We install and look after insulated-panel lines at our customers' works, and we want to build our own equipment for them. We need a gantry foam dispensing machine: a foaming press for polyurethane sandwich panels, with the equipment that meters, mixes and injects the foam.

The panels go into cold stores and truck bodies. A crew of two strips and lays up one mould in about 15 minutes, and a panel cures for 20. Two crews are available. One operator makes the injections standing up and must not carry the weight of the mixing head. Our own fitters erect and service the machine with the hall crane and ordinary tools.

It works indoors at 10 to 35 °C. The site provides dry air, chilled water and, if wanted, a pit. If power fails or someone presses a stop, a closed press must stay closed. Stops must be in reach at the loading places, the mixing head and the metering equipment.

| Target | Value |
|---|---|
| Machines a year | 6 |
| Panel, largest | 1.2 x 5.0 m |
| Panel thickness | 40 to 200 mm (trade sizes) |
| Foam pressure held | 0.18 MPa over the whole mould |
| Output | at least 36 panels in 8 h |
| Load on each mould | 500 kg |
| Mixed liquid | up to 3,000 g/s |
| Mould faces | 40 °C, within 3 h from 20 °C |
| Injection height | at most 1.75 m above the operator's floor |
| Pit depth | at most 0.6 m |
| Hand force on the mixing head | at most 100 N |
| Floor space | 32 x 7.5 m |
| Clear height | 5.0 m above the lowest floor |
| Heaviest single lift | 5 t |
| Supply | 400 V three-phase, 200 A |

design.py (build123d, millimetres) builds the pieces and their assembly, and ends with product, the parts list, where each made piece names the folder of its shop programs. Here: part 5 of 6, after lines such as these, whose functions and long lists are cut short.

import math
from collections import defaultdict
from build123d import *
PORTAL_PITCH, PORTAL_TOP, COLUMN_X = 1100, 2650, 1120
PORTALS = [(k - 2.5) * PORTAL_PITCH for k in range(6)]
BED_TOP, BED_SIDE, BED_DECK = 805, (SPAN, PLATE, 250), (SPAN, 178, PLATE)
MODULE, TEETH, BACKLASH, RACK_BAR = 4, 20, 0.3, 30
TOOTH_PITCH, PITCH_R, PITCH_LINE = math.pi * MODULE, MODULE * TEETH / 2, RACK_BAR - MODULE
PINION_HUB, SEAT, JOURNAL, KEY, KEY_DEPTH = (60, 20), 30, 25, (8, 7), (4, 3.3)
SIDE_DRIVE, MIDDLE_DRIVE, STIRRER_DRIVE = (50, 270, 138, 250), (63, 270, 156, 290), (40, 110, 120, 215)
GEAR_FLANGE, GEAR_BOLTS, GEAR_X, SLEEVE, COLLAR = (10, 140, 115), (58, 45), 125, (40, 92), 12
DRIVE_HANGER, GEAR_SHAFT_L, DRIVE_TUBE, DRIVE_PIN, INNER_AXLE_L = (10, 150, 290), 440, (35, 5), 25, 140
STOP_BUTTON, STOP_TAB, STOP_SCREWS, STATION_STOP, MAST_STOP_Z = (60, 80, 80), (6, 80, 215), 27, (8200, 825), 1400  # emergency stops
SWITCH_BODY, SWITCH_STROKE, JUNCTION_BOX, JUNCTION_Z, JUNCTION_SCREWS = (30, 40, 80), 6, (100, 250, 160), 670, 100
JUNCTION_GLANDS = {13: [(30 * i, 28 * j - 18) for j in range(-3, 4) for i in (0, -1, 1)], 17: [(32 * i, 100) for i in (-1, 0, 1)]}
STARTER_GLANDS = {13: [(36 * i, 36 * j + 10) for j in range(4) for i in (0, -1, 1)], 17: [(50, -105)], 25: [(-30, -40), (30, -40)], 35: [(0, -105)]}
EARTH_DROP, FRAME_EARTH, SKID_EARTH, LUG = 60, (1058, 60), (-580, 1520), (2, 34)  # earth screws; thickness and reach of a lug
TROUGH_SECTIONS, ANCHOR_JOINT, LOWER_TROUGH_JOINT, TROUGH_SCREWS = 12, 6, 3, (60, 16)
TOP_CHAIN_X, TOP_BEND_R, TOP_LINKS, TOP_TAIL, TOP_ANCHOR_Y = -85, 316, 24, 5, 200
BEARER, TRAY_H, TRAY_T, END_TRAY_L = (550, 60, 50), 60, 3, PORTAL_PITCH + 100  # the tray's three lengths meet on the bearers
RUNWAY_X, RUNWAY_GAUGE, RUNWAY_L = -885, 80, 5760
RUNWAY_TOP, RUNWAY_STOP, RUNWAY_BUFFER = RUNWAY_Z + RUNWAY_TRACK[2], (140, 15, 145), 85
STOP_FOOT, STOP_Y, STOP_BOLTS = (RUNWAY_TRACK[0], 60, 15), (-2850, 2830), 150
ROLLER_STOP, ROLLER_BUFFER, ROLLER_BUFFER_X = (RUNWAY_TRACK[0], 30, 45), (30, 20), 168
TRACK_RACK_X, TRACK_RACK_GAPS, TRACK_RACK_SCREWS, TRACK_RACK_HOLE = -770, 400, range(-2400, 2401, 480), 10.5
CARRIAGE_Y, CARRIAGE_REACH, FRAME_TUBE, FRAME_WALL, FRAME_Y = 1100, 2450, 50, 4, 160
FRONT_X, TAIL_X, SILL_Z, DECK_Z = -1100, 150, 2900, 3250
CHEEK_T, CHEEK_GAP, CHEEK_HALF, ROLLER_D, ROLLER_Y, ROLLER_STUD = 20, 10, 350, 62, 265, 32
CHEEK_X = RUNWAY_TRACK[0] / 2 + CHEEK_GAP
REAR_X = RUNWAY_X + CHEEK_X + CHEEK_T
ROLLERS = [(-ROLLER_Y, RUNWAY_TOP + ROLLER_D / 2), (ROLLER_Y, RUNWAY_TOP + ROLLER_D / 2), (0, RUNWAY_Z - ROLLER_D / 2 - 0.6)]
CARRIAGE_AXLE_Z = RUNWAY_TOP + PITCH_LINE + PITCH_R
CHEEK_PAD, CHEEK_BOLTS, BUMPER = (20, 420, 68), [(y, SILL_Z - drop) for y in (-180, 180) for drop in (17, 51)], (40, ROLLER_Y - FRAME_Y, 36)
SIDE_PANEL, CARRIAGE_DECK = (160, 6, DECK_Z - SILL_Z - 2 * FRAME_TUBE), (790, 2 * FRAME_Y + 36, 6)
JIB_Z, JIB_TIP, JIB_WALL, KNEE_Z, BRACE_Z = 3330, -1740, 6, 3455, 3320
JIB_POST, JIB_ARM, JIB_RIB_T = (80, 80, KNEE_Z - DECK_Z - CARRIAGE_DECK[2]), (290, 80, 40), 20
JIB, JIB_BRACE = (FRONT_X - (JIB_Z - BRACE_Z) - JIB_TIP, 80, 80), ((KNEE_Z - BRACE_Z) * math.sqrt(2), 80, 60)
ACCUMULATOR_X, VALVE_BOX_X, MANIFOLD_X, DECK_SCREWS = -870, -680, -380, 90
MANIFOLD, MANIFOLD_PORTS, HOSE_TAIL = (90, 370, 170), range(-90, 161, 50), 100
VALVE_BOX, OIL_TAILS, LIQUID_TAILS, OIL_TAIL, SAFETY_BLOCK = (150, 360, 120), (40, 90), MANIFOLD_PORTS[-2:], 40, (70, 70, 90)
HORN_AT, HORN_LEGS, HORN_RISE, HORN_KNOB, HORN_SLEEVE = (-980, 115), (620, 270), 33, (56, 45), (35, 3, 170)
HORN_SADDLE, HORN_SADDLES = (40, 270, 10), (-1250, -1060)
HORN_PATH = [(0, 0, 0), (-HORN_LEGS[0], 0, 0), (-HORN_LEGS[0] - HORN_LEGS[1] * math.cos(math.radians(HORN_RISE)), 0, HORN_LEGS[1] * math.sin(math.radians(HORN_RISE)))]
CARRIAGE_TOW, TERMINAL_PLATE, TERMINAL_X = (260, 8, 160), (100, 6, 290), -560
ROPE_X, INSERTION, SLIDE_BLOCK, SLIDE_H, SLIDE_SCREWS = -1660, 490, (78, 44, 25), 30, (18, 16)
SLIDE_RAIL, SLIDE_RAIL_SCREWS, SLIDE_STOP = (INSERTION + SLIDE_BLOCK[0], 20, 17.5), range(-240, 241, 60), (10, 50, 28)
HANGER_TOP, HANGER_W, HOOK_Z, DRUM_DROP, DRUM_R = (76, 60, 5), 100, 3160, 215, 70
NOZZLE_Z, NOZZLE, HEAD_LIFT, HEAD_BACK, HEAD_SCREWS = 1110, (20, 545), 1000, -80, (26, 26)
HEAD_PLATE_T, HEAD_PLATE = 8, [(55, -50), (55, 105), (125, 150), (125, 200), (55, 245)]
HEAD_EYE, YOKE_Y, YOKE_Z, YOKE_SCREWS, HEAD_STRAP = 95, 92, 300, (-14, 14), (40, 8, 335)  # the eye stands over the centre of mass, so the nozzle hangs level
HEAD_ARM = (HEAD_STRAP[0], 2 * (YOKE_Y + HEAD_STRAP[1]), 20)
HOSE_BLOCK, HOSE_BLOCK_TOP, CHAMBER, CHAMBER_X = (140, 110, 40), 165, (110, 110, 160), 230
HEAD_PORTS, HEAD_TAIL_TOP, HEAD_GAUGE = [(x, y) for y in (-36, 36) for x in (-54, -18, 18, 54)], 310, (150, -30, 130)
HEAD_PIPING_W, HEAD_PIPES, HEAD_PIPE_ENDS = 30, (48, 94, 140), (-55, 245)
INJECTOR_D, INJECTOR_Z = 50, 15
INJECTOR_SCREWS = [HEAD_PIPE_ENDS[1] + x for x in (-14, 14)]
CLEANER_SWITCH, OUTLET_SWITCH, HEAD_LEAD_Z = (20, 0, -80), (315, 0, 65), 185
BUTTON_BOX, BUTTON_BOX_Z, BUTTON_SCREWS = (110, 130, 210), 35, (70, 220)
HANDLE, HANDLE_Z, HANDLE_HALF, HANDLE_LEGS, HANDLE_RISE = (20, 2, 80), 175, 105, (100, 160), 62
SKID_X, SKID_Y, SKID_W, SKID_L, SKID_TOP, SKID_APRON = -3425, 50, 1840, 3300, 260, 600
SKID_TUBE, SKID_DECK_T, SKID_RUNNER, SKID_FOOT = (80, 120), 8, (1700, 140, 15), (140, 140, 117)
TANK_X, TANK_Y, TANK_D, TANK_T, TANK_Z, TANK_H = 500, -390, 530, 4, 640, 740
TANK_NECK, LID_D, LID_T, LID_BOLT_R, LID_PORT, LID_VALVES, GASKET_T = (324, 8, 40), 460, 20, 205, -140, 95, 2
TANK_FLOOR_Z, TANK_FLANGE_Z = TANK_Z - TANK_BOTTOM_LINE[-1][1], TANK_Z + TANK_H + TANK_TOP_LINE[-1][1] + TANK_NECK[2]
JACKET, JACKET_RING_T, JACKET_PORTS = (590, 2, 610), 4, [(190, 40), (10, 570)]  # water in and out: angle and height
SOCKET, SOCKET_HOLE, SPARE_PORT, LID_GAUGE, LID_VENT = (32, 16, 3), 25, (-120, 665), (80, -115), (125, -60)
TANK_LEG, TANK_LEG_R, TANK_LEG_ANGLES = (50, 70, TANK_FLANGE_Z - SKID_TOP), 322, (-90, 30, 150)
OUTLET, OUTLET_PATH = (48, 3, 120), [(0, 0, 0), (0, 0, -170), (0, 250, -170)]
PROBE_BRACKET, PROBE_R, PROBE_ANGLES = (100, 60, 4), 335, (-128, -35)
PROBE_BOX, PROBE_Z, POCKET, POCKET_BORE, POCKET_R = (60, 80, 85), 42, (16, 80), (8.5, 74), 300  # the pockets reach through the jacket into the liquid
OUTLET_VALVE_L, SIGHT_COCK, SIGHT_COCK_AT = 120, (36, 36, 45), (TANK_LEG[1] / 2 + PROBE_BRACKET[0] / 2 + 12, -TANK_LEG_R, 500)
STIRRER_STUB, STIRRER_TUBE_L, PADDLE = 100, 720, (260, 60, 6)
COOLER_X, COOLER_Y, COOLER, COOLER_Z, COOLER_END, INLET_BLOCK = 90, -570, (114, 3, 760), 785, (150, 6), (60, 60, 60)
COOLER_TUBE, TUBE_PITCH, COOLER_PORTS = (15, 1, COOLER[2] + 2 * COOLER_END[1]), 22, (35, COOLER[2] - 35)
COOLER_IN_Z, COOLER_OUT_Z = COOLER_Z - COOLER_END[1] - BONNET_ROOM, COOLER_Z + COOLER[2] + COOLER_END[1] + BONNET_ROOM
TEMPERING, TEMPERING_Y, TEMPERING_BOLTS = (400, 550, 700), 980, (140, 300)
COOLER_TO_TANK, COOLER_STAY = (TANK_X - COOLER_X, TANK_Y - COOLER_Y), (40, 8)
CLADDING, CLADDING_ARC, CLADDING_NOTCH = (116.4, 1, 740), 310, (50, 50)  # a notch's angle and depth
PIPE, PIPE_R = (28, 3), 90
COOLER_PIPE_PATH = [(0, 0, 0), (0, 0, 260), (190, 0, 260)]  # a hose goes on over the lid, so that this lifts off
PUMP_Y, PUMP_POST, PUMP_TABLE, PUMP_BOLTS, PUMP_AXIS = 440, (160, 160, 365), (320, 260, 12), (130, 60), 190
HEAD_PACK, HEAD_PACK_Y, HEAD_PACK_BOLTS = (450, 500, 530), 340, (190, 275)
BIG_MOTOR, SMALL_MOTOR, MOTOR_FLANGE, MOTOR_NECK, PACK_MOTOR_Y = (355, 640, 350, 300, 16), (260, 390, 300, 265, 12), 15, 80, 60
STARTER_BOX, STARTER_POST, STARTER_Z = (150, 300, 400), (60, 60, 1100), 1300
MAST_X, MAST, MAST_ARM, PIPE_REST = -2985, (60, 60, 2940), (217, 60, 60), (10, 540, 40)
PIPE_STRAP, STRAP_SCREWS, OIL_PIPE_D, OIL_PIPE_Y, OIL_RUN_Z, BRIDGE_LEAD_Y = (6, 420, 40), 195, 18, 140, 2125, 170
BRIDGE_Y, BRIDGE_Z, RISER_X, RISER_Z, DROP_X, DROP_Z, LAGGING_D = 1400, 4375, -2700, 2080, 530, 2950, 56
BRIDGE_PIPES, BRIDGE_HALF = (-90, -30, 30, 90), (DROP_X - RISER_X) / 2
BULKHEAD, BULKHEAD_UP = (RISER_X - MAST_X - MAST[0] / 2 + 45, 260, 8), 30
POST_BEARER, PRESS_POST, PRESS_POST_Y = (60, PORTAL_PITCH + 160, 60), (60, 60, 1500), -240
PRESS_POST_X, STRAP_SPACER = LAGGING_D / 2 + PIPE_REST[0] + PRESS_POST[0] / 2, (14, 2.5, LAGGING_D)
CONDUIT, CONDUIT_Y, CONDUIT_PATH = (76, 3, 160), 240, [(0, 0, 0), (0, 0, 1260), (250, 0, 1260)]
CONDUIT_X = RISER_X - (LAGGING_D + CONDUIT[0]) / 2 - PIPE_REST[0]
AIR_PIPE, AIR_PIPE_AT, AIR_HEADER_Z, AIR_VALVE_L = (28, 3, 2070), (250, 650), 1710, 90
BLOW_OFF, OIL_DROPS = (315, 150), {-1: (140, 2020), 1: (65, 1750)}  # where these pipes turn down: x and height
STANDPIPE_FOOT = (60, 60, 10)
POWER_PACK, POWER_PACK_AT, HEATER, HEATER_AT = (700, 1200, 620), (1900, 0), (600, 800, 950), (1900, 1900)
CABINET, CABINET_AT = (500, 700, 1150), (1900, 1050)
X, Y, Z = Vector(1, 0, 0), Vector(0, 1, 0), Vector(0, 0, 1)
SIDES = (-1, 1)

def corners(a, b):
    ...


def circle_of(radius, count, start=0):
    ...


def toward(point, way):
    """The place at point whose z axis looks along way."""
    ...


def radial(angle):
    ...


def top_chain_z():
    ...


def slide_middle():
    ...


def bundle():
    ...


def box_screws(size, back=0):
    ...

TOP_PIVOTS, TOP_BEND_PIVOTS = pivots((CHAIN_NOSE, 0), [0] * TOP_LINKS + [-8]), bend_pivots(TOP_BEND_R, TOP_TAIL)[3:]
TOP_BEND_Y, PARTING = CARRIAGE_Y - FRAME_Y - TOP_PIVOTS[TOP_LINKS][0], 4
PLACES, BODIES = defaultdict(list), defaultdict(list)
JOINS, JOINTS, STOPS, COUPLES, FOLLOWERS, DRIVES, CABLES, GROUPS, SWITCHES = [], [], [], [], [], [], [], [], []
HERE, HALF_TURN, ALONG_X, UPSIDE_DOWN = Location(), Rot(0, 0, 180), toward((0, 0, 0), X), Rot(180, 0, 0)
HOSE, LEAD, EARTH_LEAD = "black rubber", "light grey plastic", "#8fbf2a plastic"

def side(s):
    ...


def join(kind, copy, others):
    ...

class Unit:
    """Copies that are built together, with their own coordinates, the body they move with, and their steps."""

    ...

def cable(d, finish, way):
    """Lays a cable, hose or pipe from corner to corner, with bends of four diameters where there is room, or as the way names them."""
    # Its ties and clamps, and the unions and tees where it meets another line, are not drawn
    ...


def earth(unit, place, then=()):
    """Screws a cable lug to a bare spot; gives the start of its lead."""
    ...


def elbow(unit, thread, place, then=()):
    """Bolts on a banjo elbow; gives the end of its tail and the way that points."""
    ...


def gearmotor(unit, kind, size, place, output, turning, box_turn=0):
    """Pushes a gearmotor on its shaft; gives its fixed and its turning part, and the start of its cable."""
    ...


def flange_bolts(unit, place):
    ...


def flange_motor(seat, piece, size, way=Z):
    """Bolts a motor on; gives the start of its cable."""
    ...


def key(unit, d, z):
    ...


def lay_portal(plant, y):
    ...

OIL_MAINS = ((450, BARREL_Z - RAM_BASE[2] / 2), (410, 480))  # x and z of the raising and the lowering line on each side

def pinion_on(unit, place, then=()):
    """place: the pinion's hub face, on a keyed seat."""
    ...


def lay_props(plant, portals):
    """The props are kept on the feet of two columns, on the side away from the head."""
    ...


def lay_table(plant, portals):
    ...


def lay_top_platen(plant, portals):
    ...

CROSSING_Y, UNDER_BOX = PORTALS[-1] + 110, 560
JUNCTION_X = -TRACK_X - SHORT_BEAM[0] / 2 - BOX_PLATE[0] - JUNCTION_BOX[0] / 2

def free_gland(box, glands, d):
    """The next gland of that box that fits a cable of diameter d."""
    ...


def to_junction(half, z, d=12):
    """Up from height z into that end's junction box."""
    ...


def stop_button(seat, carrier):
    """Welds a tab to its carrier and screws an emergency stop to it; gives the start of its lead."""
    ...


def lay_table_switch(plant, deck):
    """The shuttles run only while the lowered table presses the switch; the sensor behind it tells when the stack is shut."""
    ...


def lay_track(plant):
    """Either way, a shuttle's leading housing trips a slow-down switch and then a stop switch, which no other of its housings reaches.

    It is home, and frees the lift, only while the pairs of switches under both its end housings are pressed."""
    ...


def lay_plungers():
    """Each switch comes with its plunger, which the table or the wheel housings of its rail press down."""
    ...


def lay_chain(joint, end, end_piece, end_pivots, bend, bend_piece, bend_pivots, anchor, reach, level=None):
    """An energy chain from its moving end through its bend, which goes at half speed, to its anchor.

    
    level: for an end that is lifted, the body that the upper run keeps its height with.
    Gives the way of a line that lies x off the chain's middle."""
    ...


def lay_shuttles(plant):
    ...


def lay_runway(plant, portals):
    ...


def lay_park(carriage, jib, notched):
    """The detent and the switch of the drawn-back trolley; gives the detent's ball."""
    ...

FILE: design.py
def lay_head(plant, carriage, jib, stops):
    """Hangs the balancer and the mixing head on the trolley; gives the head."""
    trolley = carriage.at(Pos(ROPE_X, 0, 0), "trolley")
    guide = [carriage.copy("Slide rail", Pos(slide_middle(), 0, JIB_Z) * UPSIDE_DOWN), trolley.copy("Slide block", Pos(0, 0, JIB_Z) * UPSIDE_DOWN)]
    carriage.step(guide, -Z, 60)
    for row in (SLIDE_RAIL_SCREWS[1:], SLIDE_RAIL_SCREWS[:1]):
        carriage.screws("Screw M5x16", [(slide_middle() + x, 0, JIB_Z - 9) for x in row], -Z, travel=30)
    carriage.steps[-1]["aside"] = {guide[1]: [SLIDE_BLOCK[0], 0, 0]}
    hanger, under = trolley.aside("hanger"), JIB_Z - SLIDE_H - HANGER_TOP[2]
    notched = hanger.put("Hanger top", Pos(0, 0, under))
    hanger.put("Hanger", Pos(0, 0, HOOK_Z), -Z, weld=notched)
    trolley.fit(hanger, -Z)
    trolley.screws("Screw M5x10", [(x, y, under) for x, y in corners(*SLIDE_SCREWS)], -Z, travel=20)
    ball = lay_park(carriage, jib, notched)
    drum_at = (0, DRUM_R, HOOK_Z - DRUM_DROP)
    balancer = [trolley.copy("Balancer", Pos(0, 0, HOOK_Z)), trolley.copy("Balancer drum", toward(drum_at, X), "balancer drum")]
    trolley.step(balancer, -Z)
    trolley.screws("Bolt M12x45", [(0, -14, HOOK_Z)], -Y)
    trolley.screws("Lock nut M12", [(0, 14, HOOK_Z)], Y)
    trolley.joint("insertion", "slide", "carriage", (0, 0, JIB_Z - 15), X, "trolley", range=[0, INSERTION], holds_by=[ball, notched])
    STOPS.extend({"joint": "insertion", "at": at, "between": [guide[1], stop]} for at, stop in zip((0, INSERTION), stops))
    # The balancer's spring carries the head, and its drum brake keeps the height
    trolley.joint("balancer drum", "hinge", "trolley", drum_at, X, range=[-math.degrees(HEAD_LIFT / DRUM_R), 0], holds_by=balancer)
    trolley.joint("head height", "cord", "trolley", (0, 0, drum_at[2]), -Z, "head", range=[-HEAD_LIFT, 0])
    COUPLES.append({"follows": "head height", "drive": "balancer drum", "ratio": math.radians(DRUM_R), "drum": balancer[1]})

    head, back = plant.aside("head", Pos(ROPE_X - HEAD_EYE, CARRIAGE_Y, NOZZLE_Z), "head"), HEAD_BACK - HEAD_PLATE_T
    plate = head.put("Head plate", Pos(back + HEAD_PLATE_T / 2, 0, 0))
    head.put("Head handle", Pos(back, 0, HANDLE_Z), -X, weld=plate)
    head.put("Button box", Pos(back - BUTTON_BOX[0] / 2, 0, BUTTON_BOX_Z) * HALF_TURN, -Z)
    head.screws("Screw M8x16", [(HEAD_BACK, 0, z) for z in BUTTON_SCREWS], X)
    head.step([head.copy("Mixing head"), *[head.copy("Head piping", Pos(0, s * (CHAMBER[1] + HEAD_PIPING_W) / 2, 0)) for s in SIDES]], X)
    head.screws("Screw M8x20", [(back, y, z) for y, z in corners(*HEAD_SCREWS)], -X)
    for s in SIDES:
        head.screws("Screw M10x45", [(x, s * (CHAMBER[1] / 2 + HEAD_PIPING_W), INJECTOR_Z) for x in INJECTOR_SCREWS], s * Y)
    head.screws("Hose end", [(x, y, HOSE_BLOCK_TOP) for x, y in HEAD_PORTS])
    head.put("Head gauge", Pos(HEAD_GAUGE))
    yoke = head.aside("yoke", Pos(HEAD_EYE, 0, 0))
    arm = yoke.put("Head arm", Pos(0, 0, YOKE_Z))
    for s in SIDES:
        yoke.put("Head strap", Pos(0, s * (YOKE_Y + HEAD_STRAP[1] / 2), 0), -Z, weld=arm)
    yoke.put("Eye bolt", Pos(0, 0, YOKE_Z + HEAD_ARM[2]))
    head.fit(yoke, travel=400)
    for s in SIDES:
        head.screws("Screw M8x20", [(HEAD_EYE, s * HEAD_ARM[1] / 2, z) for z in YOKE_SCREWS], s * Y)
    cable(5, "steel", trolley.via((0, 0, drum_at[2])) + head.via((HEAD_EYE, 0, YOKE_Z + HEAD_ARM[2] + 46)))  # its hook is not drawn
    return head


def terminal_box(board, plate, carrier, piece, size):
    """Welds a plate to its carrier and screws a box to its -y face; gives the box."""
    board.put(plate, way=-Y, travel=100, weld=carrier)
    box = board.at(Location(Plane((size[2] / 2, -(TERMINAL_PLATE[1] + size[0]) / 2, -FRAME_TUBE / 2), x_dir=-Y, z_dir=-X)))
    box.put(piece, way=X)
    box.screws("Screw M8x16", box_screws(size, TERMINAL_PLATE[1]), -X, travel=20)
    return box


def lay_carriage(plant, rack_copy):
    home = Pos(0, CARRIAGE_Y, 0)
    carriage, rail_z, deck_top = plant.aside("carriage", home, "carriage"), DECK_Z - FRAME_TUBE, DECK_Z + CARRIAGE_DECK[2]
    front, sills, rails = FRONT_X + FRAME_TUBE / 2, [], []
    low_tie = carriage.put("Carriage tie", Pos(front, 0, SILL_Z))
    for y in (-FRAME_Y, FRAME_Y):
        sills.append(carriage.put("Carriage sill", Pos((FRONT_X + REAR_X) / 2, y, SILL_Z), weld=low_tie))
        props = [carriage.put(piece, Pos(x, y, SILL_Z + FRAME_TUBE), weld=sills[-1]) for piece, x in (("Carriage post", front), ("Carriage panel", REAR_X - SIDE_PANEL[0] / 2))]
        rails.append(carriage.put("Carriage rail", Pos((FRONT_X + TAIL_X) / 2, y, rail_z), weld=props))
    ties = [carriage.put("Carriage tie", Pos(x, 0, rail_z), weld=rails) for x in (front, -1000, -600, TAIL_X - FRAME_TUBE / 2)]
    carriage.put("Rear cheek", Pos(REAR_X - CHEEK_T / 2, 0, 0), -Z, weld=sills)
    carriage.put("Cheek pad", Pos(RUNWAY_X - CHEEK_X + CHEEK_PAD[0] / 2, 0, 0), -Z, weld=[low_tie, *sills])
    carriage.put("Carriage bumper", Pos(RUNWAY_X - RUNWAY_GAUGE / 2, -FRAME_Y - (FRAME_TUBE + BUMPER[1]) / 2, SILL_Z + (FRAME_TUBE - BUMPER[2]) / 2), -Y, weld=sills[0])
    deck = carriage.put("Carriage deck", Pos(0, 0, DECK_Z), weld=rails + ties[:2])
    tow = Pos(TOP_CHAIN_X, -FRAME_Y, top_chain_z()) * HALF_TURN
    carriage.put("Carriage tow plate", tow, weld=rails[0])
    post = carriage.put("Jib post", Pos(FRONT_X + JIB_POST[0] / 2, 0, deck_top), weld=deck)
    back, saddle = FRONT_X + JIB_POST[0], KNEE_Z + JIB_ARM[2] + HORN_SADDLE[2]
    arm = carriage.put("Jib arm", Pos(back - JIB_ARM[0] / 2, 0, KNEE_Z), weld=post)
    brace = carriage.put("Jib brace", Pos(FRONT_X, 0, BRACE_Z) * Rot(0, 45, 0) * Pos(-JIB_BRACE[0] / 2, 0, 0), Y, weld=[post, arm])
    jib = carriage.put("Jib", Pos(0, 0, JIB_Z), -X, weld=brace)
    carriage.put("Jib cap", toward((JIB_TIP, 0, JIB_Z + JIB[2] / 2), -X), -X, weld=jib)
    carriage.put("Jib rib", Pos(back - JIB_ARM[0], 0, JIB_Z + JIB[2]), Y, weld=[arm, jib])
    carriage.put("Jib stay", Pos(back, 0, deck_top), weld=[post, deck])
    saddles = [carriage.put("Horn saddle", Pos(x, 0, KNEE_Z + JIB_ARM[2]), weld=arm) for x in HORN_SADDLES]
    for s in SIDES:
        horn, way = carriage.at(Pos(HORN_AT[0], s * HORN_AT[1], saddle + PIPE[0] / 2)), (Vector(HORN_PATH[2]) - Vector(HORN_PATH[1])).normalized()
        tubes = [horn.put("Hose horn", weld=saddles), horn.put("Horn sleeve", toward(HORN_PATH[2], -way), way)]
        horn.put("Horn knob", toward(HORN_PATH[2], way), way, weld=tubes)
    stops = [carriage.put("Slide stop", Pos(slide_middle() + s * (SLIDE_RAIL[0] + SLIDE_STOP[0]) / 2, 0, JIB_Z - SLIDE_STOP[2]), -Z, 40, weld=jib) for s in SIDES]
    carriage.put("Front cheek", Pos(RUNWAY_X - CHEEK_X - CHEEK_T / 2, 0, 0), -X)
    carriage.screws("Bolt M12x45", [(RUNWAY_X - CHEEK_X - CHEEK_T, y, z) for y, z in CHEEK_BOLTS], -X)

    flange = Pos(REAR_X, 0, CARRIAGE_AXLE_Z) * Rot(-90, 0, 0)
    spindle = toward((REAR_X, 0, CARRIAGE_AXLE_Z), X) * Rot(0, 0, -math.degrees(CARRIAGE_Y / PITCH_R))
    drive = carriage.aside("carriage drive")
    turning = drive.at(spindle, "carriage pinion")
    turning.put("Pinion shaft")
    key(turning, JOURNAL, GEAR_X)
    by, lead = gearmotor(drive, "Carriage", SIDE_DRIVE, flange, spindle * Pos(0, 0, GEAR_X), turning.body, -90)
    draw_up(turning)
    carriage.fit(drive, X)
    flange_bolts(carriage, flange)

    def rollers(unit, which):
        for s, k in ((s, k) for s in SIDES for k in which):
            name, seat = f"{'front' if s < 0 else 'rear'} roller {k + 1}", unit.at(toward((RUNWAY_X + s * CHEEK_X, *ROLLERS[k]), -s * X))
            seat.step([seat.copy("Roller stud"), seat.copy("Roller", body=name)], Z, 40)
            seat.screws("Thin nut M20", [(0, 0, -CHEEK_T)], -Z, travel=20)
            seat.joint(name, "hinge", "carriage", (0, 0, 25), Z)
            if k < 2:
                COUPLES.append({"follows": name, "drive": "carriage", "friction": True, "between": [BODIES[name][0], "Runway track-1"]})

    rollers(carriage, range(3))
    for piece, x in (("Accumulator", ACCUMULATOR_X), ("Valve box", VALVE_BOX_X), ("Manifold", MANIFOLD_X)):
        carriage.put(piece, Pos(x, 0, deck_top))
        carriage.screws("Screw M8x16", [(x, s * DECK_SCREWS, DECK_Z) for s in SIDES], -Z, travel=100, then=[(-400 - x) * X, 600 * Y])
    board = carriage.at(Pos(TERMINAL_X, -FRAME_Y - (FRAME_TUBE + TERMINAL_PLATE[1]) / 2, DECK_Z - TERMINAL_PLATE[2] / 2))
    box = terminal_box(board, "Terminal plate", rails[0], "Junction box", JUNCTION_BOX)
    bond = earth(carriage, tow * toward((0, 0, -EARTH_DROP), Y))
    head = lay_head(plant, carriage, jib, stops)
    plant.fit(carriage, Y, 2500)
    pinion = pinion_on(plant.at(home, turning.body), spindle * Pos(0, 0, TRACK_RACK_X - REAR_X + RACK_BAR / 2 + PINION_HUB[1]) * UPSIDE_DOWN, [160 * Z, 1000 * Y])
    lay_runway_stops(plant)
    plant.fit(head, -X)
    reach = [-CARRIAGE_REACH - CARRIAGE_Y, CARRIAGE_REACH - CARRIAGE_Y]
    carriage.joint("carriage", "slide", "frame", (RUNWAY_X, 0, RUNWAY_TOP), Y, range=reach)
    # 0.37 kW at 1400 rpm, 20:1 at 79%: 40 N m on the pinion
    DRIVES.append({"joint": "carriage", "by": by, "rated": 1000, "peak": 1500, "speed": 290, "brake": True})
    carriage.joint(turning.body, "hinge", "carriage", (REAR_X + GEAR_X, 0, CARRIAGE_AXLE_Z), -X)
    COUPLES.append({"follows": turning.body, "drive": "carriage", "ratio": math.degrees(1 / PITCH_R), "between": [pinion, rack_copy]})

    low = top_chain_z() - 2 * TOP_BEND_R
    line = lay_chain("carriage", plant.at(home * tow, "carriage"), "Carriage chain", TOP_PIVOTS,
                     plant.at(Pos(TOP_CHAIN_X, TOP_BEND_Y, low + TOP_BEND_R) * HALF_TURN, "carriage chain bend"), "Carriage chain bend", TOP_BEND_PIVOTS,
                     plant.at(Pos(TOP_CHAIN_X, TOP_ANCHOR_Y, low) * HALF_TURN), reach)
    plant.screws("Nut M8", [(TOP_CHAIN_X + x, TOP_ANCHOR_Y + y, PORTAL_TOP + BEARER[2]) for x, y in corners(*TROUGH_SCREWS)], -Z, travel=20)

    # Over the saddle to the head, on each side: both oil lines of one piston from the valve box, and feed and return of one liquid from the manifold
    over, box_top, beside = saddle + 90, deck_top + VALVE_BOX[2], -FRAME_Y - 80
    tails = [(20, VALVE_BOX_X, y, box_top + OIL_TAIL) for y in OIL_TAILS] + [(26, MANIFOLD_X, y, deck_top + MANIFOLD[2] + HOSE_TAIL) for y in LIQUID_TAILS]
    for k, ((d, x, y, z), (port_x, port_y)) in enumerate(zip(2 * tails, HEAD_PORTS)):
        s = math.copysign(1, port_y)
        lane, layer = s * (155 + 27 * (k % 2)), 30 * (x == MANIFOLD_X)
        past_drum, slack = lane + DRUM_R * (s > 0), 190 * (s > 0 and not layer)
        loop = carriage.via((x, s * y, z), (x, s * y, z + 230 + 60 * (k % 2)), (-900, lane, over + 30 + 2 * layer), (-1300 - layer, lane, over + layer), (-1470 - layer, past_drum, 2950), bend=250)
        cable(d, HOSE, loop + head.via((port_x + 60 - slack, past_drum, 900), (port_x, port_y, 520), (port_x, port_y, HEAD_TAIL_TOP), bend=400))
    gland = (HEAD_BACK - HEAD_PLATE_T - BUTTON_BOX[0] / 2, 0, BUTTON_BOX_Z + BUTTON_BOX[2] + 20)
    cable(12, HOSE, carriage.via((VALVE_BOX_X, 0, box_top), (VALVE_BOX_X, 0, over), (-1340, -70, over), (-1490, -100, 2950), bend=150)
          + head.via((-210, -110, 900), (gland[0], 0, 470), gland, bend=400))
    cable(8, LEAD, head.via(OUTLET_SWITCH, (OUTLET_SWITCH[0], 0, HEAD_LEAD_Z), (HEAD_BACK - HEAD_PLATE_T, 0, HEAD_LEAD_Z), bend=90))
    cable(6, LEAD, head.via(CLEANER_SWITCH, Vector(CLEANER_SWITCH) - 50 * Z, (gland[0], 0, CLEANER_SWITCH[2] - 20), (gland[0], 0, BUTTON_BOX_Z), bend=70))
    cable(16, HOSE, carriage.via((ACCUMULATOR_X + SAFETY_BLOCK[0] / 2, 345, deck_top + 95), (MANIFOLD_X, 345, deck_top + 95), (MANIFOLD_X, MANIFOLD[1] / 2, deck_top + 95)))
    solenoid = Vector(ACCUMULATOR_X, 345, deck_top + SAFETY_BLOCK[2] + 100)
    cable(6, LEAD, carriage.via(solenoid, solenoid + 40 * Z, (VALVE_BOX_X, 160, solenoid.Z + 40), (VALVE_BOX_X, 160, box_top)))
    for s in SIDES:  # oil to and from the valves that work the head's pistons
        cable(16, "zinc steel", carriage.via((VALVE_BOX_X + 75, s * 150, deck_top + 60), (MANIFOLD_X - MANIFOLD[0] / 2, s * 150, deck_top + 60)))
    glands = [box.via((x, y, -20), (x, y, -110)) for x, y in JUNCTION_GLANDS[13][::6] + JUNCTION_GLANDS[13][16:17]]
    cable(12, LEAD, lead + carriage.via((-320, 150, 3040), (-320, 45 - FRAME_Y, 3040)) + glands[0][::-1])
    cable(12, LEAD, carriage.via((VALVE_BOX_X, -150, box_top), (VALVE_BOX_X, -150, box_top + 60), (VALVE_BOX_X + 100, beside, box_top + 60), (-370, beside, box_top)) + glands[3][::-1])
    cable(6, EARTH_LEAD, bond + carriage.via((TOP_CHAIN_X - 110, beside + 15, DECK_Z + 50), (-330, beside + 15, DECK_Z)) + glands[4][::-1])
    for x, start in zip((88, -88), glands[1:]):
        lane, z = TOP_CHAIN_X - x, top_chain_z()
        beyond = plant.via((lane, 900, low), (lane, 1300, PORTAL_TOP + 8)) + down_column(plant, lane, x / 6)
        cable(12, LEAD, start + carriage.via((-280, beside, z + 110), (lane, beside, z + 110), (lane, -FRAME_Y - 110, z)) + line(x) + beyond)
    feeds = []
    for k, y in enumerate(MANIFOLD_PORTS):
        x, z = 65 - 26 * k, deck_top + MANIFOLD[2] - 25
        feeds.append((x, carriage.via((MANIFOLD_X + MANIFOLD[0] / 2 + 40, y, z), (TOP_CHAIN_X - x, y, z + 30), (TOP_CHAIN_X - x, -FRAME_Y - 50, z + 30), (TOP_CHAIN_X - x, -FRAME_Y - 130, top_chain_z())) + line(x)))
    return feeds


def lay_runway_stops(plant):
    """Both are screwed on, so that the carriage can be run off either end."""
    tall, low = [Pos(RUNWAY_X, y, RUNWAY_TOP) for y in STOP_Y]
    stop = plant.aside("runway stop", tall)
    plate = stop.at(Pos(-RUNWAY_GAUGE / 2, 0, STOP_FOOT[2]))
    plate.put("Runway stop", weld=stop.put("Stop foot"))
    for piece, s in (("Buffer", 1), ("Nut M12", -1)):
        plate.screws(piece, [(0, s * RUNWAY_STOP[1] / 2, RUNWAY_BUFFER)], s * Y)
    plant.fit(stop)
    plant.at(tall).screws("Bolt M12x30", [(s * STOP_BOLTS, 0, STOP_FOOT[2]) for s in SIDES])
    bar = plant.at(low)
    bar.put("Roller stop")
    bar.screws("Screw M12x60", [(s * STOP_BOLTS, 0, ROLLER_STOP[2]) for s in SIDES])
    bar.screws("Roller buffer", [(s * ROLLER_BUFFER_X, -ROLLER_STOP[1] / 2, ROLLER_D / 2) for s in SIDES], -Y)


def down_column(plant, lane, off, d=12):
    """Along the portal tops at x = lane, and down the last column to the junction box, off the middle of the bundle."""
    outside, end = -COLUMN_X - 80 - off, PORTALS[-1] + 160
    return plant.via((lane, end, PORTAL_TOP + 8), (outside, end, PORTAL_TOP - 20), (outside, end, 540)) + to_junction(plant, 540, d)


def draw_up(spindle):
    end = GEAR_X + SLEEVE[1] / 2
    spindle.put("End washer", Pos(0, 0, end), travel=20)
    spindle.screws("Screw M8x16", [(0, 0, end + 4)], travel=25)


def on_wall(d, angle, z):
    """The place on a shell whose z axis looks outward and whose x axis looks down."""
    return Location(Plane(radial(angle) * d / 2 + z * Z, x_dir=-Z, z_dir=radial(angle)))


def weld_socket(unit, place, shell):
    """Gives the place of its mouth."""
    unit.at(place).put("Weld socket", travel=30, weld=shell)
    return place * Pos(0, 0, SOCKET[1])

def lay_tank(skid, deck, s):
    """A jacketed day tank; gives its flange, the leads of its probes, and the tails of its jacket's inlet and outlet."""
    place = Pos(s * TANK_X, TANK_Y, 0)
    tank, site = skid.aside("tank", place), skid.at(place)
    shell = tank.put("Tank shell", Pos(0, 0, TANK_Z))
    bottom = tank.put("Tank bottom", Pos(0, 0, TANK_FLOOR_Z), -Z, weld=shell)
    outlet = tank.put("Outlet pipe", Pos(0, 0, TANK_FLOOR_Z), -Z, weld=bottom)
    tank.put("Outlet valve", Pos(Vector(OUTLET_PATH[-1]) + TANK_FLOOR_Z * Z), Y, weld=outlet)
    top = tank.put("Tank top", Pos(0, 0, TANK_FLANGE_Z - TANK_NECK[2]) * UPSIDE_DOWN, weld=shell)
    rings = [tank.put("Jacket ring", Pos(0, 0, TANK_Z + z), travel=900, weld=shell) for z in (0, JACKET[2] - JACKET_RING_T)]
    jacket = tank.put("Tank jacket", Pos(0, 0, TANK_Z), travel=900, weld=rings)
    mouths = [weld_socket(tank, on_wall(JACKET[0], a, TANK_Z + z), jacket) for a, z in JACKET_PORTS]
    tank.at(weld_socket(tank, on_wall(TANK_D, SPARE_PORT[0], TANK_Z + SPARE_PORT[1]), shell)).put("Blanking plug", travel=20)
    for a in PROBE_ANGLES:
        tank.at(on_wall(2 * POCKET_R, a, TANK_Z + PROBE_Z)).put("Probe pocket", travel=100, weld=[shell, jacket])
    flange = tank.put("Tank flange", Pos(0, 0, TANK_FLANGE_Z), weld=tank.put("Tank neck", Pos(0, 0, TANK_FLANGE_Z - TANK_NECK[2]), weld=top))
    legs = [tank.at(Rot(0, 0, a)).put("Tank leg", Pos(TANK_LEG_R, 0, SKID_TOP), X, weld=[flange, deck]) for a in TANK_LEG_ANGLES]
    cock = tank.at(Pos(SIGHT_COCK_AT))
    cock.put("Probe bracket", Pos(0, 0, -PROBE_BRACKET[2]), -Y, 100, weld=legs[0])
    cock.put("Sight cock", way=-Y, travel=100)
    cock.screws("Screw M8x16", [(0, 0, -PROBE_BRACKET[2])], -Z, travel=30)
    probes = [Rot(0, 0, a) * Pos(PROBE_R, 0, TANK_Z) for a in PROBE_ANGLES]
    for probe in probes:
        tank.put("Probe bracket", probe * Pos(0, 0, -PROBE_BRACKET[2]), -Z, 100, weld=rings[0])
    skid.fit(tank, travel=100)
    leads = []
    for probe in probes:
        site.at(probe).put("Probe box", way=X, travel=POCKET[1])
        site.at(probe).screws("Screw M8x16", [(0, 0, -PROBE_BRACKET[2])], -Z, travel=30)
        leads.append(site.at(probe).via((0, 35, 0), (0, 35, -220), bend=90) + site.via((0, -80, SKID_TOP + 5), (-s * 150, 300, SKID_TOP + 5), bend=90))
    return flange, leads, [elbow(skid, 18, place * mouth)[0] for mouth in mouths]


def lay_lid(site, s, liquid):
    """Shuts a tank with its lid and stirrer; gives the ways into the lid and out of the bottom, and the stirrer's lead."""
    lid_top, body = TANK_FLANGE_Z + 2 * LID_T + GASKET_T, f"{liquid} stirrer"
    site.put("Lid gasket", Pos(0, 0, TANK_FLANGE_Z + LID_T))
    lid = site.aside("lid", Pos(0, 0, lid_top + GASKET_T) * side(s))
    spindle, flange_place = lid.at(HERE, body), Location(Plane((0, 0, 0), x_dir=Z, z_dir=X))
    stub = spindle.put("Stirrer shaft")
    key(spindle, JOURNAL, GEAR_X)
    by, lead = gearmotor(lid, "Stirrer", STIRRER_DRIVE, flange_place, Pos(0, 0, GEAR_X), body)
    draw_up(spindle)
    lid.put("Stirrer gasket", Pos(0, 0, -GASKET_T), -Z)
    cover = lid.aside("cover", Pos(0, 0, -GASKET_T - LID_T))
    cover.put("Tank lid")
    cover.screws("Bolt M12x60", [(x, y, LID_T) for x, y in circle_of(LID_BOLT_R, 12, 15)])
    lid.fit(cover, -Z)
    flange_bolts(lid, flange_place)
    rotor, tube_z = spindle.aside("stirrer"), 2 * DRIVE_PIN - STIRRER_STUB - STIRRER_TUBE_L
    tube = rotor.put("Stirrer tube", Pos(0, 0, tube_z))
    rotor.put("Paddle", Pos(0, 0, tube_z - PADDLE[1]), -Z, weld=tube)
    spindle.fit(rotor, -Z)
    spindle.put("Spring pin 8", toward((0, 0, DRIVE_PIN - STIRRER_STUB), X), X, 50, press=[stub, tube])
    site.fit(lid, travel=900)
    for x, y in circle_of(LID_BOLT_R, 12, 15):  # both gaskets are squeezed by a fifth, but drawn as cut
        site.screws("Nut M12", [(x, y, TANK_FLANGE_Z)], -Z, travel=20, then=[Vector(x, y).normalized() * 80])
    lid.joint(body, "hinge", "frame", (0, 0, GEAR_X), Z)
    DRIVES.append({"joint": body, "by": by, "rated": 26, "peak": 50, "speed": 270})  # 0.18 kW at 1350 rpm, 30:1 at 70%
    for e, piece in zip(SIDES, ("Filling coupling", "Safety valve")):
        site.put(piece, Pos(-s * LID_VALVES, e * LID_VALVES, lid_top))
    x, over = -s * BLOW_OFF[0], lid_top + BLOW_OFF[1]
    cable(20, ZINC, site.via((-s * LID_VALVES, LID_VALVES, lid_top + 70), (-s * LID_VALVES, LID_VALVES, over), (x, LID_VALVES, over), (x, LID_VALVES, TANK_Z), bend=50))  # blow-off pipe
    for at, piece in ((LID_GAUGE, "Pressure gauge"), (LID_VENT, "Vent cock")):
        site.put(piece, side(s) * Pos(*at, lid_top))
    inlet, way_in = elbow(site, 22, side(s) * Pos(LID_PORT, 0, lid_top) * Rot(0, 0, -90 * s))
    outlet = Vector(OUTLET_PATH[-1]) + TANK_FLOOR_Z * Z
    # The sight tube joins the gas space, through its cock, to the outlet ahead of the valve
    cock = Vector(SIGHT_COCK_AT)
    branch = cock + Vector(SIGHT_COCK[0], 0, 28)
    (vent, _), (air, way_air) = [elbow(site, 22, Pos(0, e * LID_PORT, lid_top) * Rot(0, 0, -60 * e)) for e in (1, -1)]
    out, (x, y) = air + 120 * way_air, (AIR_PIPE_AT[0] - s * TANK_X, AIR_PIPE_AT[1] - TANK_Y - AIR_PIPE[0] / 2)
    cable(18, ZINC, site.via(air, out, (out.X, y - 250, AIR_HEADER_Z), (x, y - 250, AIR_HEADER_Z), (x, y, AIR_HEADER_Z)))  # dry air, 3 bar
    cable(16, LEAD, site.via(vent, (cock.X, cock.Y, vent.Z), cock + (SIGHT_COCK[2] + 20) * Z))
    cable(12, "stainless steel", site.via(branch, branch + 50 * X, (branch.X + 50, cock.Y, outlet.Z), outlet + Vector(branch.X + 50, -60, 0), outlet + Vector(OUTLET[0] / 2, -60, 0)))
    return site.via(inlet + way_in * 70, inlet), site.via(outlet + OUTLET_VALVE_L * Y), lead + site.via((-s * 60, 330, 1800), (-s * 60, 330, SKID_TOP + 5))


def lay_cooler(skid, deck, flange, s, colour):
    """The shell-and-tube heat exchanger in a tank's return line; gives the liquid's ways into it and out of it, and the tails of its water ports."""
    place, top_z = Pos(s * COOLER_X, COOLER_Y, 0), COOLER_Z + COOLER[2]
    cooler, pipe_place = skid.aside("heat exchanger", place), Pos(0, 0, COOLER_OUT_Z) * Rot(0, 0, 90 - 78 * s)
    shell = cooler.put(f"{colour} cooler shell", Pos(0, 0, COOLER_Z))
    cooler.put("Cooler cladding", Pos(0, 0, COOLER_Z + 10) * Rot(0, 0, 90 - CLADDING_ARC / 2), travel=800, weld=shell)
    mouths = [weld_socket(cooler, on_wall(COOLER[0], 90, COOLER_Z + z), shell) for z in COOLER_PORTS]
    sheets = [cooler.put("Cooler end", Pos(0, 0, z), way, weld=shell) for z, way in ((COOLER_Z - COOLER_END[1], -Z), (top_z, Z))]
    for tube in cooler.screws("Cooler tube", [(x, y, COOLER_Z - COOLER_END[1]) for x, y in bundle()], travel=800):
        join("weld", tube, sheets)
    low = cooler.put("Cooler bonnet", Pos(0, 0, COOLER_Z - COOLER_END[1]) * UPSIDE_DOWN, -Z, weld=sheets[0])
    cooler.put("Cooler pipe", pipe_place, weld=cooler.put("Cooler bonnet", Pos(0, 0, top_z + COOLER_END[1]), weld=sheets[1]))
    pipe = cooler.put("Cooler inlet pipe", Pos(0, 0, SKID_TOP + INLET_BLOCK[2]), -Z, weld=low)
    cooler.put("Inlet block", Pos(0, 0, SKID_TOP), -Z, weld=[pipe, deck])
    skid.fit(cooler, -Y, 600)
    to_tank = Rot(0, 0, math.degrees(math.atan2(COOLER_TO_TANK[1], s * COOLER_TO_TANK[0])))
    skid.put("Cooler stay", place * Pos(0, 0, top_z) * to_tank, travel=100, weld=[sheets[1], flange])
    tails = [elbow(skid, 18, place * mouth)[0] for mouth in mouths]
    back, way = elbow(skid, 22, place * toward((0, -INLET_BLOCK[1] / 2, SKID_TOP + INLET_BLOCK[2] / 2), -Y) * side(s))
    end = Vector(COOLER_PIPE_PATH[-1])
    return skid.via(back + way * 120, back), cooler.at(pipe_place).via(end, end + 90 * X), tails


def lay_water(skid, s, cooler, jacket):
    """A liquid's own circuit: from the tempering unit up through the heat exchanger, up through the jacket, and back."""
    low, port_z = SKID_TOP + 9, SKID_TOP + 130

    def to_unit(start, k):
        x, y = s * (350 + 25 * k), TEMPERING_Y - 80 + 160 * k
        return [(start, -20 - 25 * k, low), (x, -20 - 25 * k, low), (x, y - 150, low), (x, y, port_z), (s * TEMPERING[0] / 2, y, port_z)]

    behind, inward = cooler[1] + Vector(0, 50, -200), jacket[1] + Vector(-130, 0, low - jacket[1].Z)
    cable(16, HOSE, skid.via(cooler[0], (cooler[0].X, cooler[0].Y, low), *to_unit(cooler[0].X, 0)))
    cable(16, HOSE, skid.via(cooler[1], cooler[1] - 60 * Z, behind, (behind.X, behind.Y, low + 70), (jacket[0].X, jacket[0].Y, low + 70), jacket[0]))
    cable(16, LEAD, skid.via(jacket[1], (jacket[1].X, jacket[1].Y, low + 90), inward, *to_unit(inward.X, 1)))


def pipe_clamp(seat):
    """Straps the lagged pipes, whose row is the y axis, to the rest on their -x side."""
    for s in SIDES:
        seat.put("Strap spacer", toward((-LAGGING_D / 2, s * STRAP_SCREWS, 0), X), X, 100)
    seat.put("Pipe strap", Pos((LAGGING_D + PIPE_STRAP[0]) / 2, 0, 0), X, 100)
    seat.screws("Screw M8x70", [(LAGGING_D / 2 + PIPE_STRAP[0], s * STRAP_SCREWS, 0) for s in SIDES], X, travel=90)


def lay_skid(plant, portal_tops, feeds):
    skid, frame_z = plant.at(Pos(SKID_X, SKID_Y, 0)), SKID_RUNNER[2] + SKID_FOOT[2]
    base, end = skid.aside("skid base"), (SKID_L - SKID_TUBE[0]) / 2
    left = base.put("Skid side", Pos((SKID_TUBE[0] - SKID_W) / 2, 0, frame_z))
    ties = [base.put("Skid end" if abs(y) == end else "Skid tie", Pos(0, y, frame_z), weld=left) for y in (-end, 0, end, SKID_APRON - SKID_L / 2, -680, PUMP_Y, 1350)]
    right = base.put("Skid side", Pos((SKID_W - SKID_TUBE[0]) / 2, 0, frame_z), X, weld=ties)
    for k, tie in zip((-1, 0, 1), ties):
        y = k * (SKID_L - SKID_FOOT[1]) / 2
        base.put("Skid runner", Pos(0, y, 0), -Z, weld=[base.put("Skid foot", Pos(x, y, SKID_RUNNER[2]), -Z, weld=tie) for x in (-750, -250, 250, 750)])
    deck = base.put("Skid deck", Pos(0, 0, SKID_TOP - SKID_DECK_T), weld=[left, right, *ties[1:]])
    for k in range(4):
        base.put("Tread plate", Pos((k - 1.5) * SKID_W / 4, (SKID_APRON - SKID_L) / 2, SKID_TOP - SKID_DECK_T), weld=[ties[0], ties[3]])
    skid.fit(base)

    bridge = plant.at(Pos(0, BRIDGE_Y, 0))
    mast, arm_z = bridge.put("Mast", Pos(MAST_X, 0, SKID_TOP), weld=deck), SKID_TOP + MAST[2] - MAST_ARM[2]
    arm = bridge.put("Mast arm", Pos(MAST_X + (MAST[0] + MAST_ARM[0]) / 2, 0, arm_z), X, weld=mast)
    low = bridge.put("Mast bulkhead", Pos(RISER_X, 0, RISER_Z + BULKHEAD_UP), X, weld=mast)
    bearer = plant.put("Post bearer", Pos(DROP_X + PRESS_POST_X, PORTALS[3] + PORTAL_PITCH / 2, PORTAL_TOP), weld=portal_tops)
    post_z = PORTAL_TOP + POST_BEARER[2]
    post = bridge.put("Press post", Pos(DROP_X + PRESS_POST_X, PRESS_POST_Y, post_z), weld=bearer)
    high = bridge.put("Press bulkhead", Pos(DROP_X, 0, DROP_Z + BULKHEAD_UP), -X, weld=post)
    clamps = {arm: bridge.at(Pos(RISER_X, 0, arm_z + MAST_ARM[2] / 2)), post: bridge.at(Pos(DROP_X, 0, post_z + PRESS_POST[2] - PIPE_REST[2] / 2) * HALF_TURN)}
    rests = [seat.put("Pipe rest", Pos(-(LAGGING_D + PIPE_REST[0]) / 2, 0, 0), X, weld=carrier) for carrier, seat in clamps.items()]
    conduit_z = arm_z + MAST_ARM[2] - 50
    sleeve = bridge.at(Pos(CONDUIT_X, CONDUIT_Y, conduit_z))
    conduit = sleeve.put("Conduit", way=-X, weld=rests[0])
    for mouth, way in ((CONDUIT_PATH[0], -Z), (CONDUIT_PATH[-1], X)):
        sleeve.put("Conduit bush", toward(mouth, way), way, 40, press=conduit)
    for y in BRIDGE_PIPES:
        bridge.put("Drop pipe", Pos(DROP_X, y, DROP_Z), weld=[high, bridge.put("Riser pipe", Pos(RISER_X, y, RISER_Z), weld=low)])
    for y in BRIDGE_PIPES:
        bridge.put("Pipe lagging", Pos(0, y, 0), "opened")
    for seat in clamps.values():
        pipe_clamp(seat)

    air, foot = skid.at(Pos(*AIR_PIPE_AT, SKID_TOP + STANDPIPE_FOOT[2])), skid.put("Standpipe foot", Pos(*AIR_PIPE_AT, SKID_TOP), weld=deck)
    air.put("Air valve", Pos(0, 0, AIR_PIPE[2]), weld=air.put("Air standpipe", weld=foot))

    pack_at = Vector(SKID_X, SKID_Y + HEAD_PACK_Y, SKID_TOP)
    corner = bridge.at(Pos(SKID_X - TANK_X, 0, 0))
    board = corner.at(Pos(0, (STARTER_POST[1] + TERMINAL_PLATE[1]) / 2, STARTER_Z) * HALF_TURN * Rot(0, 90, 0) * Pos(0, 0, FRAME_TUBE / 2))
    box = terminal_box(board, "Blue terminal plate", corner.put("Starter post", Pos(0, 0, SKID_TOP), weld=deck), "Starter box", STARTER_BOX)

    def into_box(z, d):
        gland = box.point((*free_gland("skid", STARTER_GLANDS, d), -20))
        return plant.via((gland.X, gland.Y, z), gland)

    def to_starters(d, finish, lead, s):
        """Lays a cable on from the end of a lead, along the deck on side s, into the starter box."""
        z = SKID_TOP + 13
        last = into_box(z, d)
        cable(d, finish, lead + skid.via((s * 290, max(lead[-1][1].Y - SKID_Y, 0) + 200, z), (s * 290, last[0][1].Y - SKID_Y, z)) + last)

    # The supply climbs a column on the side away from the head, lies on the bridge's pipes, and comes down beside the conduit and the mast
    supply, outside, groove, over = from_cabinet(plant, 200, 0)[:1], COLUMN_X + 100, 128, BRIDGE_Z + 28
    rise = plant.via((outside, supply[0][1].Y, 150)) + bridge.via((outside, groove, 150), (outside, groove, post_z + 20), (DROP_X + 60, groove, post_z + 20))
    beside_conduit, beside_mast = CONDUIT_Y - CONDUIT[0] / 2 - 20, MAST[1] / 2 + 25
    descent = bridge.via((DROP_X + 60, groove, over), (RISER_X + 550, groove, over), (CONDUIT_X, beside_conduit, over), (CONDUIT_X, beside_conduit, conduit_z - 200),
                         (MAST_X, beside_mast, conduit_z - 400), (MAST_X, beside_mast, STARTER_Z - 400))
    cable(34, HOSE, supply + rise + descent + into_box(STARTER_Z - 400, 34))
    cable(10, EARTH_LEAD, earth(skid, Pos(*SKID_EARTH, SKID_TOP)) + into_box(SKID_TOP + 200, 10))
    lead = stop_button(bridge.at(Pos(MAST_X + MAST[0] / 2 + STOP_TAB[0], (MAST[1] + STOP_BUTTON[2]) / 2 - STOP_TAB[2], MAST_STOP_Z) * Rot(-90, 0, 0)), mast)
    to_starters(6, LEAD, lead + bridge.via((MAST_X, -45, MAST_STOP_Z - 200), (MAST_X, -45, SKID_TOP + 13), (MAST_X - 80, -200, SKID_TOP + 13)), 1)

    tempering = skid.at(Pos(0, TEMPERING_Y, SKID_TOP))
    tempering.put("Tempering unit")
    tempering.screws("Screw M8x20", [(x, y, 10) for x, y in corners(*TEMPERING_BOLTS)], travel=30)
    back = TEMPERING[1] / 2
    cable(12, LEAD, tempering.via((-120, back, 300), (-120, back + 200, 300)) + into_box(SKID_TOP + 300, 12))
    for s in SIDES:  # to the plant's chilled water
        cable(22, HOSE, tempering.via((s * 50, back, 130), (s * 50, back + 250, 130), (s * 50, SKID_L / 2 - TEMPERING_Y, 15)))

    for s, liquid, colour, (feed_y, return_y) in ((1, "isocyanate", "Red", BRIDGE_PIPES[1:3]), (-1, "polyol", "Yellow", BRIDGE_PIPES[::3])):
        stand = skid.at(Pos(s * TANK_X, PUMP_Y, SKID_TOP))
        stand.put("Pump table", Pos(0, 0, PUMP_POST[2]), weld=stand.put("Pump post", weld=deck))
        flange, leads, jacket_tails = lay_tank(skid, deck, s)
        into_cooler, from_cooler, cooler_tails = lay_cooler(skid, deck, flange, s, colour)
        lay_water(skid, s, cooler_tails, jacket_tails)
        into_tank, from_tank, stirrer_lead = lay_lid(skid.at(Pos(s * TANK_X, TANK_Y, 0)), s, liquid)
        pump = stand.at(Pos(0, 0, PUMP_POST[2] + PUMP_TABLE[2]))
        pump.put("Metering pump")
        for e in SIDES:
            pump.screws("Bolt M12x30", [(e * PUMP_BOLTS[0], t * PUMP_BOLTS[1], 15) for t in SIDES], travel=35, then=[90 * e * X])
        motor_lead = flange_motor(pump.at(Location(Plane((0, 100, PUMP_AXIS), x_dir=Z, z_dir=Y))), "Pump motor", BIG_MOTOR, [30 * Z, 650 * s * Y])
        feed_z, turn = (RISER_Z - 270, (RISER_X, -500)) if s > 0 else (RISER_Z - 100, (SKID_X - TANK_X, feed_y))
        cable(PIPE[0], "stainless steel", from_cooler + into_tank)  # braided hose
        cable(55, HOSE, from_tank + stand.via((0, -200, from_tank[0][1].Z - SKID_TOP)) + pump.via((0, -200, PUMP_AXIS - 150)))
        cable(50, HOSE, pump.via((0, -200, PUMP_AXIS + 130)) + stand.via((0, -200, feed_z - SKID_TOP))
              + bridge.via((*turn, feed_z), (RISER_X, feed_y, feed_z), (RISER_X, feed_y, RISER_Z)))  # lagged
        low, front = SKID_TOP + 15, -1150 + 30 * s
        cable(28, HOSE, bridge.via((RISER_X, return_y, RISER_Z), (RISER_X, return_y, low))
              + skid.via((830 - 15 * s, 300, low), (850, front, low), (into_cooler[0][1].X - SKID_X, front, low), bend=300) + into_cooler)
        for lead in (*leads, stirrer_lead):
            to_starters(8, LEAD, lead, s)
        to_starters(22, HOSE, motor_lead + pump.via((-s * 210, 260, PUMP_AXIS + 360), (-s * 210, 260, 13 - PUMP_POST[2] - PUMP_TABLE[2])), s)

    pack = plant.at(Pos(pack_at))
    pack.put("Head power pack")
    pack.screws("Screw M8x20", [(x, y, 10) for x, y in corners(*HEAD_PACK_BOLTS)], travel=30)
    motor_lead = flange_motor(pack.at(Pos(0, PACK_MOTOR_Y, HEAD_PACK[2])), "Head pack motor", SMALL_MOTOR)
    to_starters(12, LEAD, motor_lead + pack.via((270, PACK_MOTOR_Y, 13)), 1)
    low_z = top_chain_z() - 2 * TOP_BEND_R
    for y, (x, way) in zip((OIL_PIPE_Y, *BRIDGE_PIPES[::-1], -OIL_PIPE_Y), feeds):
        cable(25 if y in BRIDGE_PIPES else 20, HOSE, way + bridge.via((TOP_CHAIN_X - x, y, low_z), (DROP_X, y, low_z), (DROP_X, y, DROP_Z)))
    for s in SIDES:  # the bare oil pipes cross on either side of the lagged ones
        x, y, z = SKID_X + OIL_DROPS[s][0], s * OIL_PIPE_Y, OIL_DROPS[s][1]
        valve = pack_at + Vector(-65 * s, 80 - HEAD_PACK[1] / 2, HEAD_PACK[2] + 160)
        across = bridge.via((DROP_X, y, DROP_Z), (DROP_X, y, BRIDGE_Z), (RISER_X, y, BRIDGE_Z), bend=PIPE_R) + bridge.via((RISER_X, y, OIL_RUN_Z), (x, y, OIL_RUN_Z), (x, y, z))
        cable(OIL_PIPE_D, ZINC, across + plant.via((x, valve.Y, z), (x, valve.Y, valve.Z + 300), valve + 120 * Z, valve))
    # The skid's control cable climbs the mast, and crosses through the conduit and beside the pipes
    x, y, (reach, _, rise) = MAST_X - MAST[0] / 2 - 25, MAST[1] + 8, CONDUIT_PATH[-1]
    climb = into_box(STARTER_Z - 330, 16)[::-1] + bridge.via((x, y, STARTER_Z - 330), (x, y, conduit_z - 300), (CONDUIT_X, CONDUIT_Y, conduit_z - 180), bend=110)
    through = sleeve.via((0, 0, rise), bend=CONDUIT[2]) + sleeve.via((reach + 90, 0, rise), bend=80)
    across = bridge.via((RISER_X + 550, BRIDGE_LEAD_Y, BRIDGE_Z), (DROP_X, BRIDGE_LEAD_Y, BRIDGE_Z), (DROP_X, BRIDGE_LEAD_Y, PORTAL_TOP + 8), bend=PIPE_R)
    cable(16, HOSE, climb + through + across + down_column(plant, DROP_X, 0, 16))


def from_cabinet(plant, y, z):
    """Out of the mains cabinet's back, y off its middle, over the water hoses and down to height z."""
    x, y = CABINET_AT[0] - CABINET[0] / 2, CABINET_AT[1] + y
    return plant.via((x, y, 150), (x - 400, y, 150), (x - 700, y, z))


def lay_services(plant):
    """The press's power pack, the mains cabinet and the water heater stand on the side away from the head."""
    pack, last = plant.at(Pos(*POWER_PACK_AT, 0)), PORTALS[-1] - 300
    pack.put("Press power pack", way=X)
    motor_lead = flange_motor(pack.at(Pos(0, PACK_MOTOR_Y, POWER_PACK[2]) * Rot(0, 0, 90)), "Pump motor", BIG_MOTOR)
    plant.put("Mains cabinet", Pos(*CABINET_AT, 0), X)
    plant.put("Water heater", Pos(*HEATER_AT, 0), X)
    x, (near_wall, far_wall) = CABINET_AT[0], [CABINET_AT[1] + s * CABINET[1] / 2 for s in SIDES]
    cable(22, HOSE, motor_lead[:1] + plant.via((x, near_wall, motor_lead[0][1].Z)))
    cable(22, HOSE, plant.via((x, far_wall, 200), (x, HEATER_AT[1] - HEATER[1] / 2, 200)))
    solenoids = pack.point((160, 80 - POWER_PACK[1] / 2, POWER_PACK[2] + 125))
    cable(12, LEAD, plant.via(solenoids, solenoids + 60 * X, (solenoids.X + 60, near_wall, solenoids.Z)))
    cable(16, HOSE, from_cabinet(plant, 100, 9) + plant.via((800, CABINET_AT[1] + 100, 9), (800, last, 9), (JUNCTION_X + 80, last, 9), (JUNCTION_X + 80, CROSSING_Y + 60, 9)) + to_junction(plant, 9, 16))
    bond = earth(plant, Pos(FRAME_EARTH[0], PORTALS[3] + FRAME_EARTH[1], BED_TOP) * Rot(0, 0, 90), [200 * X, -500 * Y])
    cable(10, EARTH_LEAD, bond + plant.via((FRAME_EARTH[0], near_wall + 60, BED_TOP + 8), (FRAME_EARTH[0], near_wall + 60, 150), (x - CABINET[0] / 2, near_wall + 60, 150)))
    for k, (x, z) in enumerate(OIL_MAINS):
        valve = pack.point((60 * k - 30, 80 - POWER_PACK[1] / 2, POWER_PACK[2] + 160))
        for s in SIDES:
            cable(28, "zinc steel", plant.via((s * x, PORTALS[0] + 140, z), (s * x, PORTALS[-1] - 140, z)))
        y = valve.Y - 300 - 50 * k
        cable(38, HOSE, plant.via(valve, valve + 160 * Z, (valve.X, y, valve.Z + 160), (valve.X, y, z), (-x, y, z)))


def lay_plant():
    plant = Unit("plant")
    portals = [lay_portal(plant, y) for y in PORTALS]
    lay_table_switch(plant, portals[-1]["deck"])
    lay_props(plant, portals)
    lay_table(plant, portals)
    lay_top_platen(plant, portals)
    lay_track(plant)
    lay_shuttles(plant)
    lay_plungers()
    lay_skid(plant, [portal["top"] for portal in portals[3:5]], lay_carriage(plant, lay_runway(plant, portals)))
    lay_services(plant)
    return plant.steps


def placed(piece, shape):
    return [place * shape for place in PLACES[piece]]


# ---------------------------------------------------------------- the list of pieces

BLUE, RED, GREY, BLACK, WHITE, PRIMER = "#2f3b9e paint", "#e5301a paint", "#b9c4c0 paint", "black paint", "#e6e4d6 paint", "#6b3a26 paint"
BARE, DARK, ZINC, STAINLESS_LOOK = "steel", "blackened steel", "zinc steel", "stainless steel"
S355, S235, C45, STAINLESS, GALVANISED = "structural steel S355", "mild steel S235", "steel C45", "stainless steel 304", "galvanised steel DX51D"
ALUMINIUM, BRONZE, LAMINATE, ACETAL, FKM = "aluminium 6063-T6", "phosphor bronze", "phenolic laminate", "acetal (POM)", "rubber FKM"
PITCHES = {5: 0.8, 6: 1, 8: 1.25, 10: 1.5, 12: 1.75, 14: 2, 16: 2, 20: 2.5, 18: 1.5, 22: 1.5}  # 18 and 22 are the fine threads of pipe fittings
STANDARDS = {"Bolt": "ISO4017", "Screw": "ISO4762", "Nut": "ISO4032", "Sunk screw": "ISO10642", "Button screw": "ISO7380", "Set screw": "ISO4026",
             "Washer": "ISO7089", "Thin nut": "ISO4035", "Lock nut": "ISO7040"}

# Made pieces by finish and material
MADE = {
    (GREY, S355): ["Stub base", "Stub web", "Stub flange", "Stub head", "Trough strut", "Long strut", "Trough clamp", "Trough cleat", "Tray bridge", "Horn knob", "Horn sleeve"],
    (BLUE, S355): ["Column foot", "Column web", "Column flange", "Beam web", "Beam lower flange", "Beam top flange", "Bed side", "Bed deck", "Table beam",
        "Table end beam", "Table stringer", "Wide stringer", "Table beam cap", "Stringer cap", "Wide stringer cap", "Rod pad", "Rack block", "Pillow stand", "Table switch plate", "Outrigger", "Guard collar", "Side bar", "Top end bar",
        "Port bar", "Lower end bar", "Upper end bar", "Lower ear", "Upper ear", "Rib foot", "Rib web", "Rib cap", "Drive hanger", "Press rail beam", "Short rail beam",
        "Long rail beam", "Rail pad", "Pedestal post", "Pedestal gusset", "Pedestal foot", "Stand head", "Stand face", "Stand side", "Stand base", "Track stop",
        "Switch plate", "Switch tab", "Junction plate", "Trough post", "Post base", "Runway foot", "Runway web", "Runway cap", "Tray bearer", "Head plate",
        "Head arm", "Head strap", "Skid runner", "Skid foot", "Skid side", "Skid end", "Skid tie", "Skid deck", "Tread plate", "Tank neck", "Tank flange", "Tank lid", "Jacket ring",
        "Tank leg", "Cooler stay", "Probe bracket", "Cooler end", "Inlet block", "Blue terminal plate", "Pump post", "Pump table", "Mast", "Starter post", "Mast arm",
        "Pipe rest", "Mast bulkhead", "Press bulkhead", "Press post", "Post bearer", "Standpipe foot", "Shoe lug", "Shoe post", "Cone post", "Prop peg", "Rib packer", "Beam end plate",
        "Buffer bracket", "Stop tab", "Weld socket", "Cooler bonnet"],
    (BLACK, S355): ["Cylinder base", "Cylinder barrel", "Cylinder gland", "Rack guard", "Guard cap", "Runway stop", "Stop foot", "Roller stop"],
    (BARE, C45): ["Piston", "Lift rack", "End journal", "Mid journal", "Plain wheel", "Flanged wheel", "Idle axle", "Outer drive axle", "Inner drive axle",
        "Gearbox shaft", "Guide pin", "Track rack", "Pinion shaft", "Stirrer shaft", "Centring cone"],
    ("bronze", BRONZE): ["Rack shoe"],
    ("chrome", C45): ["Piston rod"],
    ("#3b3f7a plastic", LAMINATE): ["Table strip"],
    (DARK, C45): ["Pinion", "Bearing cap", "Press rail", "Short rail", "Long rail"],
    (RED, S355): ["Cross torsion tube", "Short torsion tube", "Long torsion tube", "Wheel housing", "Drive housing", "Drive tube", "Lower leg plate", "Upper leg plate",
        "Leg cheek", "Leg gusset", "Housing lid", "Foot gusset", "Landing block", "Guide eye", "Upper tow plate", "Lower tow plate", "Front cheek", "Rear cheek", "Cheek pad", "Carriage bumper", "Carriage sill", "Carriage post",
        "Carriage rail", "Carriage tie", "Carriage panel", "Carriage deck", "Carriage tow plate", "Terminal plate", "Jib post", "Jib arm", "Jib brace", "Jib cap", "Horn saddle", "Jib", "Jib rib", "Jib stay",
        "Slide stop", "Hanger top", "Hanger", "Red cooler shell", "Pierced leg cheek", "Striker", "Park lug", "Service prop"],
    (BARE, S355): ["Platen skin", "Under skin", "Top skin", "Hanging skin", "Water tube", "Return header", "Feed header", "Header divider", "Drain header", "Drain tube",
        "Stirrer tube", "Paddle"],
    (BLUE, LAMINATE): ["Insulation board"],
    ("aluminium", ALUMINIUM): ["Long edge bar", "Vent edge bar", "Short edge bar"],
    ("black plastic", ACETAL): ["Guide shoe"],
    (PRIMER, S355): ["Joint plate"],
    (ZINC, GALVANISED): ["Trough wall", "Spliced trough wall", "Splice plate"],
    (BARE, S235): ["Floor duct", "Duct sleeper"],
    (DARK, S355): ["Runway track"],
    (BLUE, S235): ["Chain tray", "Middle tray", "Anchor tray", "Tank shell", "Tank bottom", "Tank top", "Outlet pipe"],
    (ZINC, S355): ["End washer", "Prop block", "Prop shim"],
    (BLACK, S235): ["Head handle", "Hose horn", "Riser pipe", "Drop pipe"],
    ("black rubber", FKM): ["Lid gasket", "Stirrer gasket"],
    (STAINLESS_LOOK, STAINLESS): ["Tank jacket", "Cooler cladding", "Cooler pipe", "Cooler inlet pipe", "Cooler tube", "Probe pocket"],
    ("#e3d23c paint", S355): ["Yellow cooler shell"],
    (GREY, S235): ["Conduit", "Pipe strap", "Strap spacer", "Air standpipe", "Glide tray", "Tray ramp"],
}


def thread(male, d, start, end):
    return {"male": male, "d": d, "pitch": PITCHES[d], "from": list(start), "to": list(end)}


def tapped(d, points, way, depth):
    return [thread(False, d, p, Vector(p) + way * depth) for p in points]


def bought(name, material, finish, grams=None, **more):
    return {"bought": name, "material": material, "finish": finish, **({"grams": grams} if grams else {}), **more}
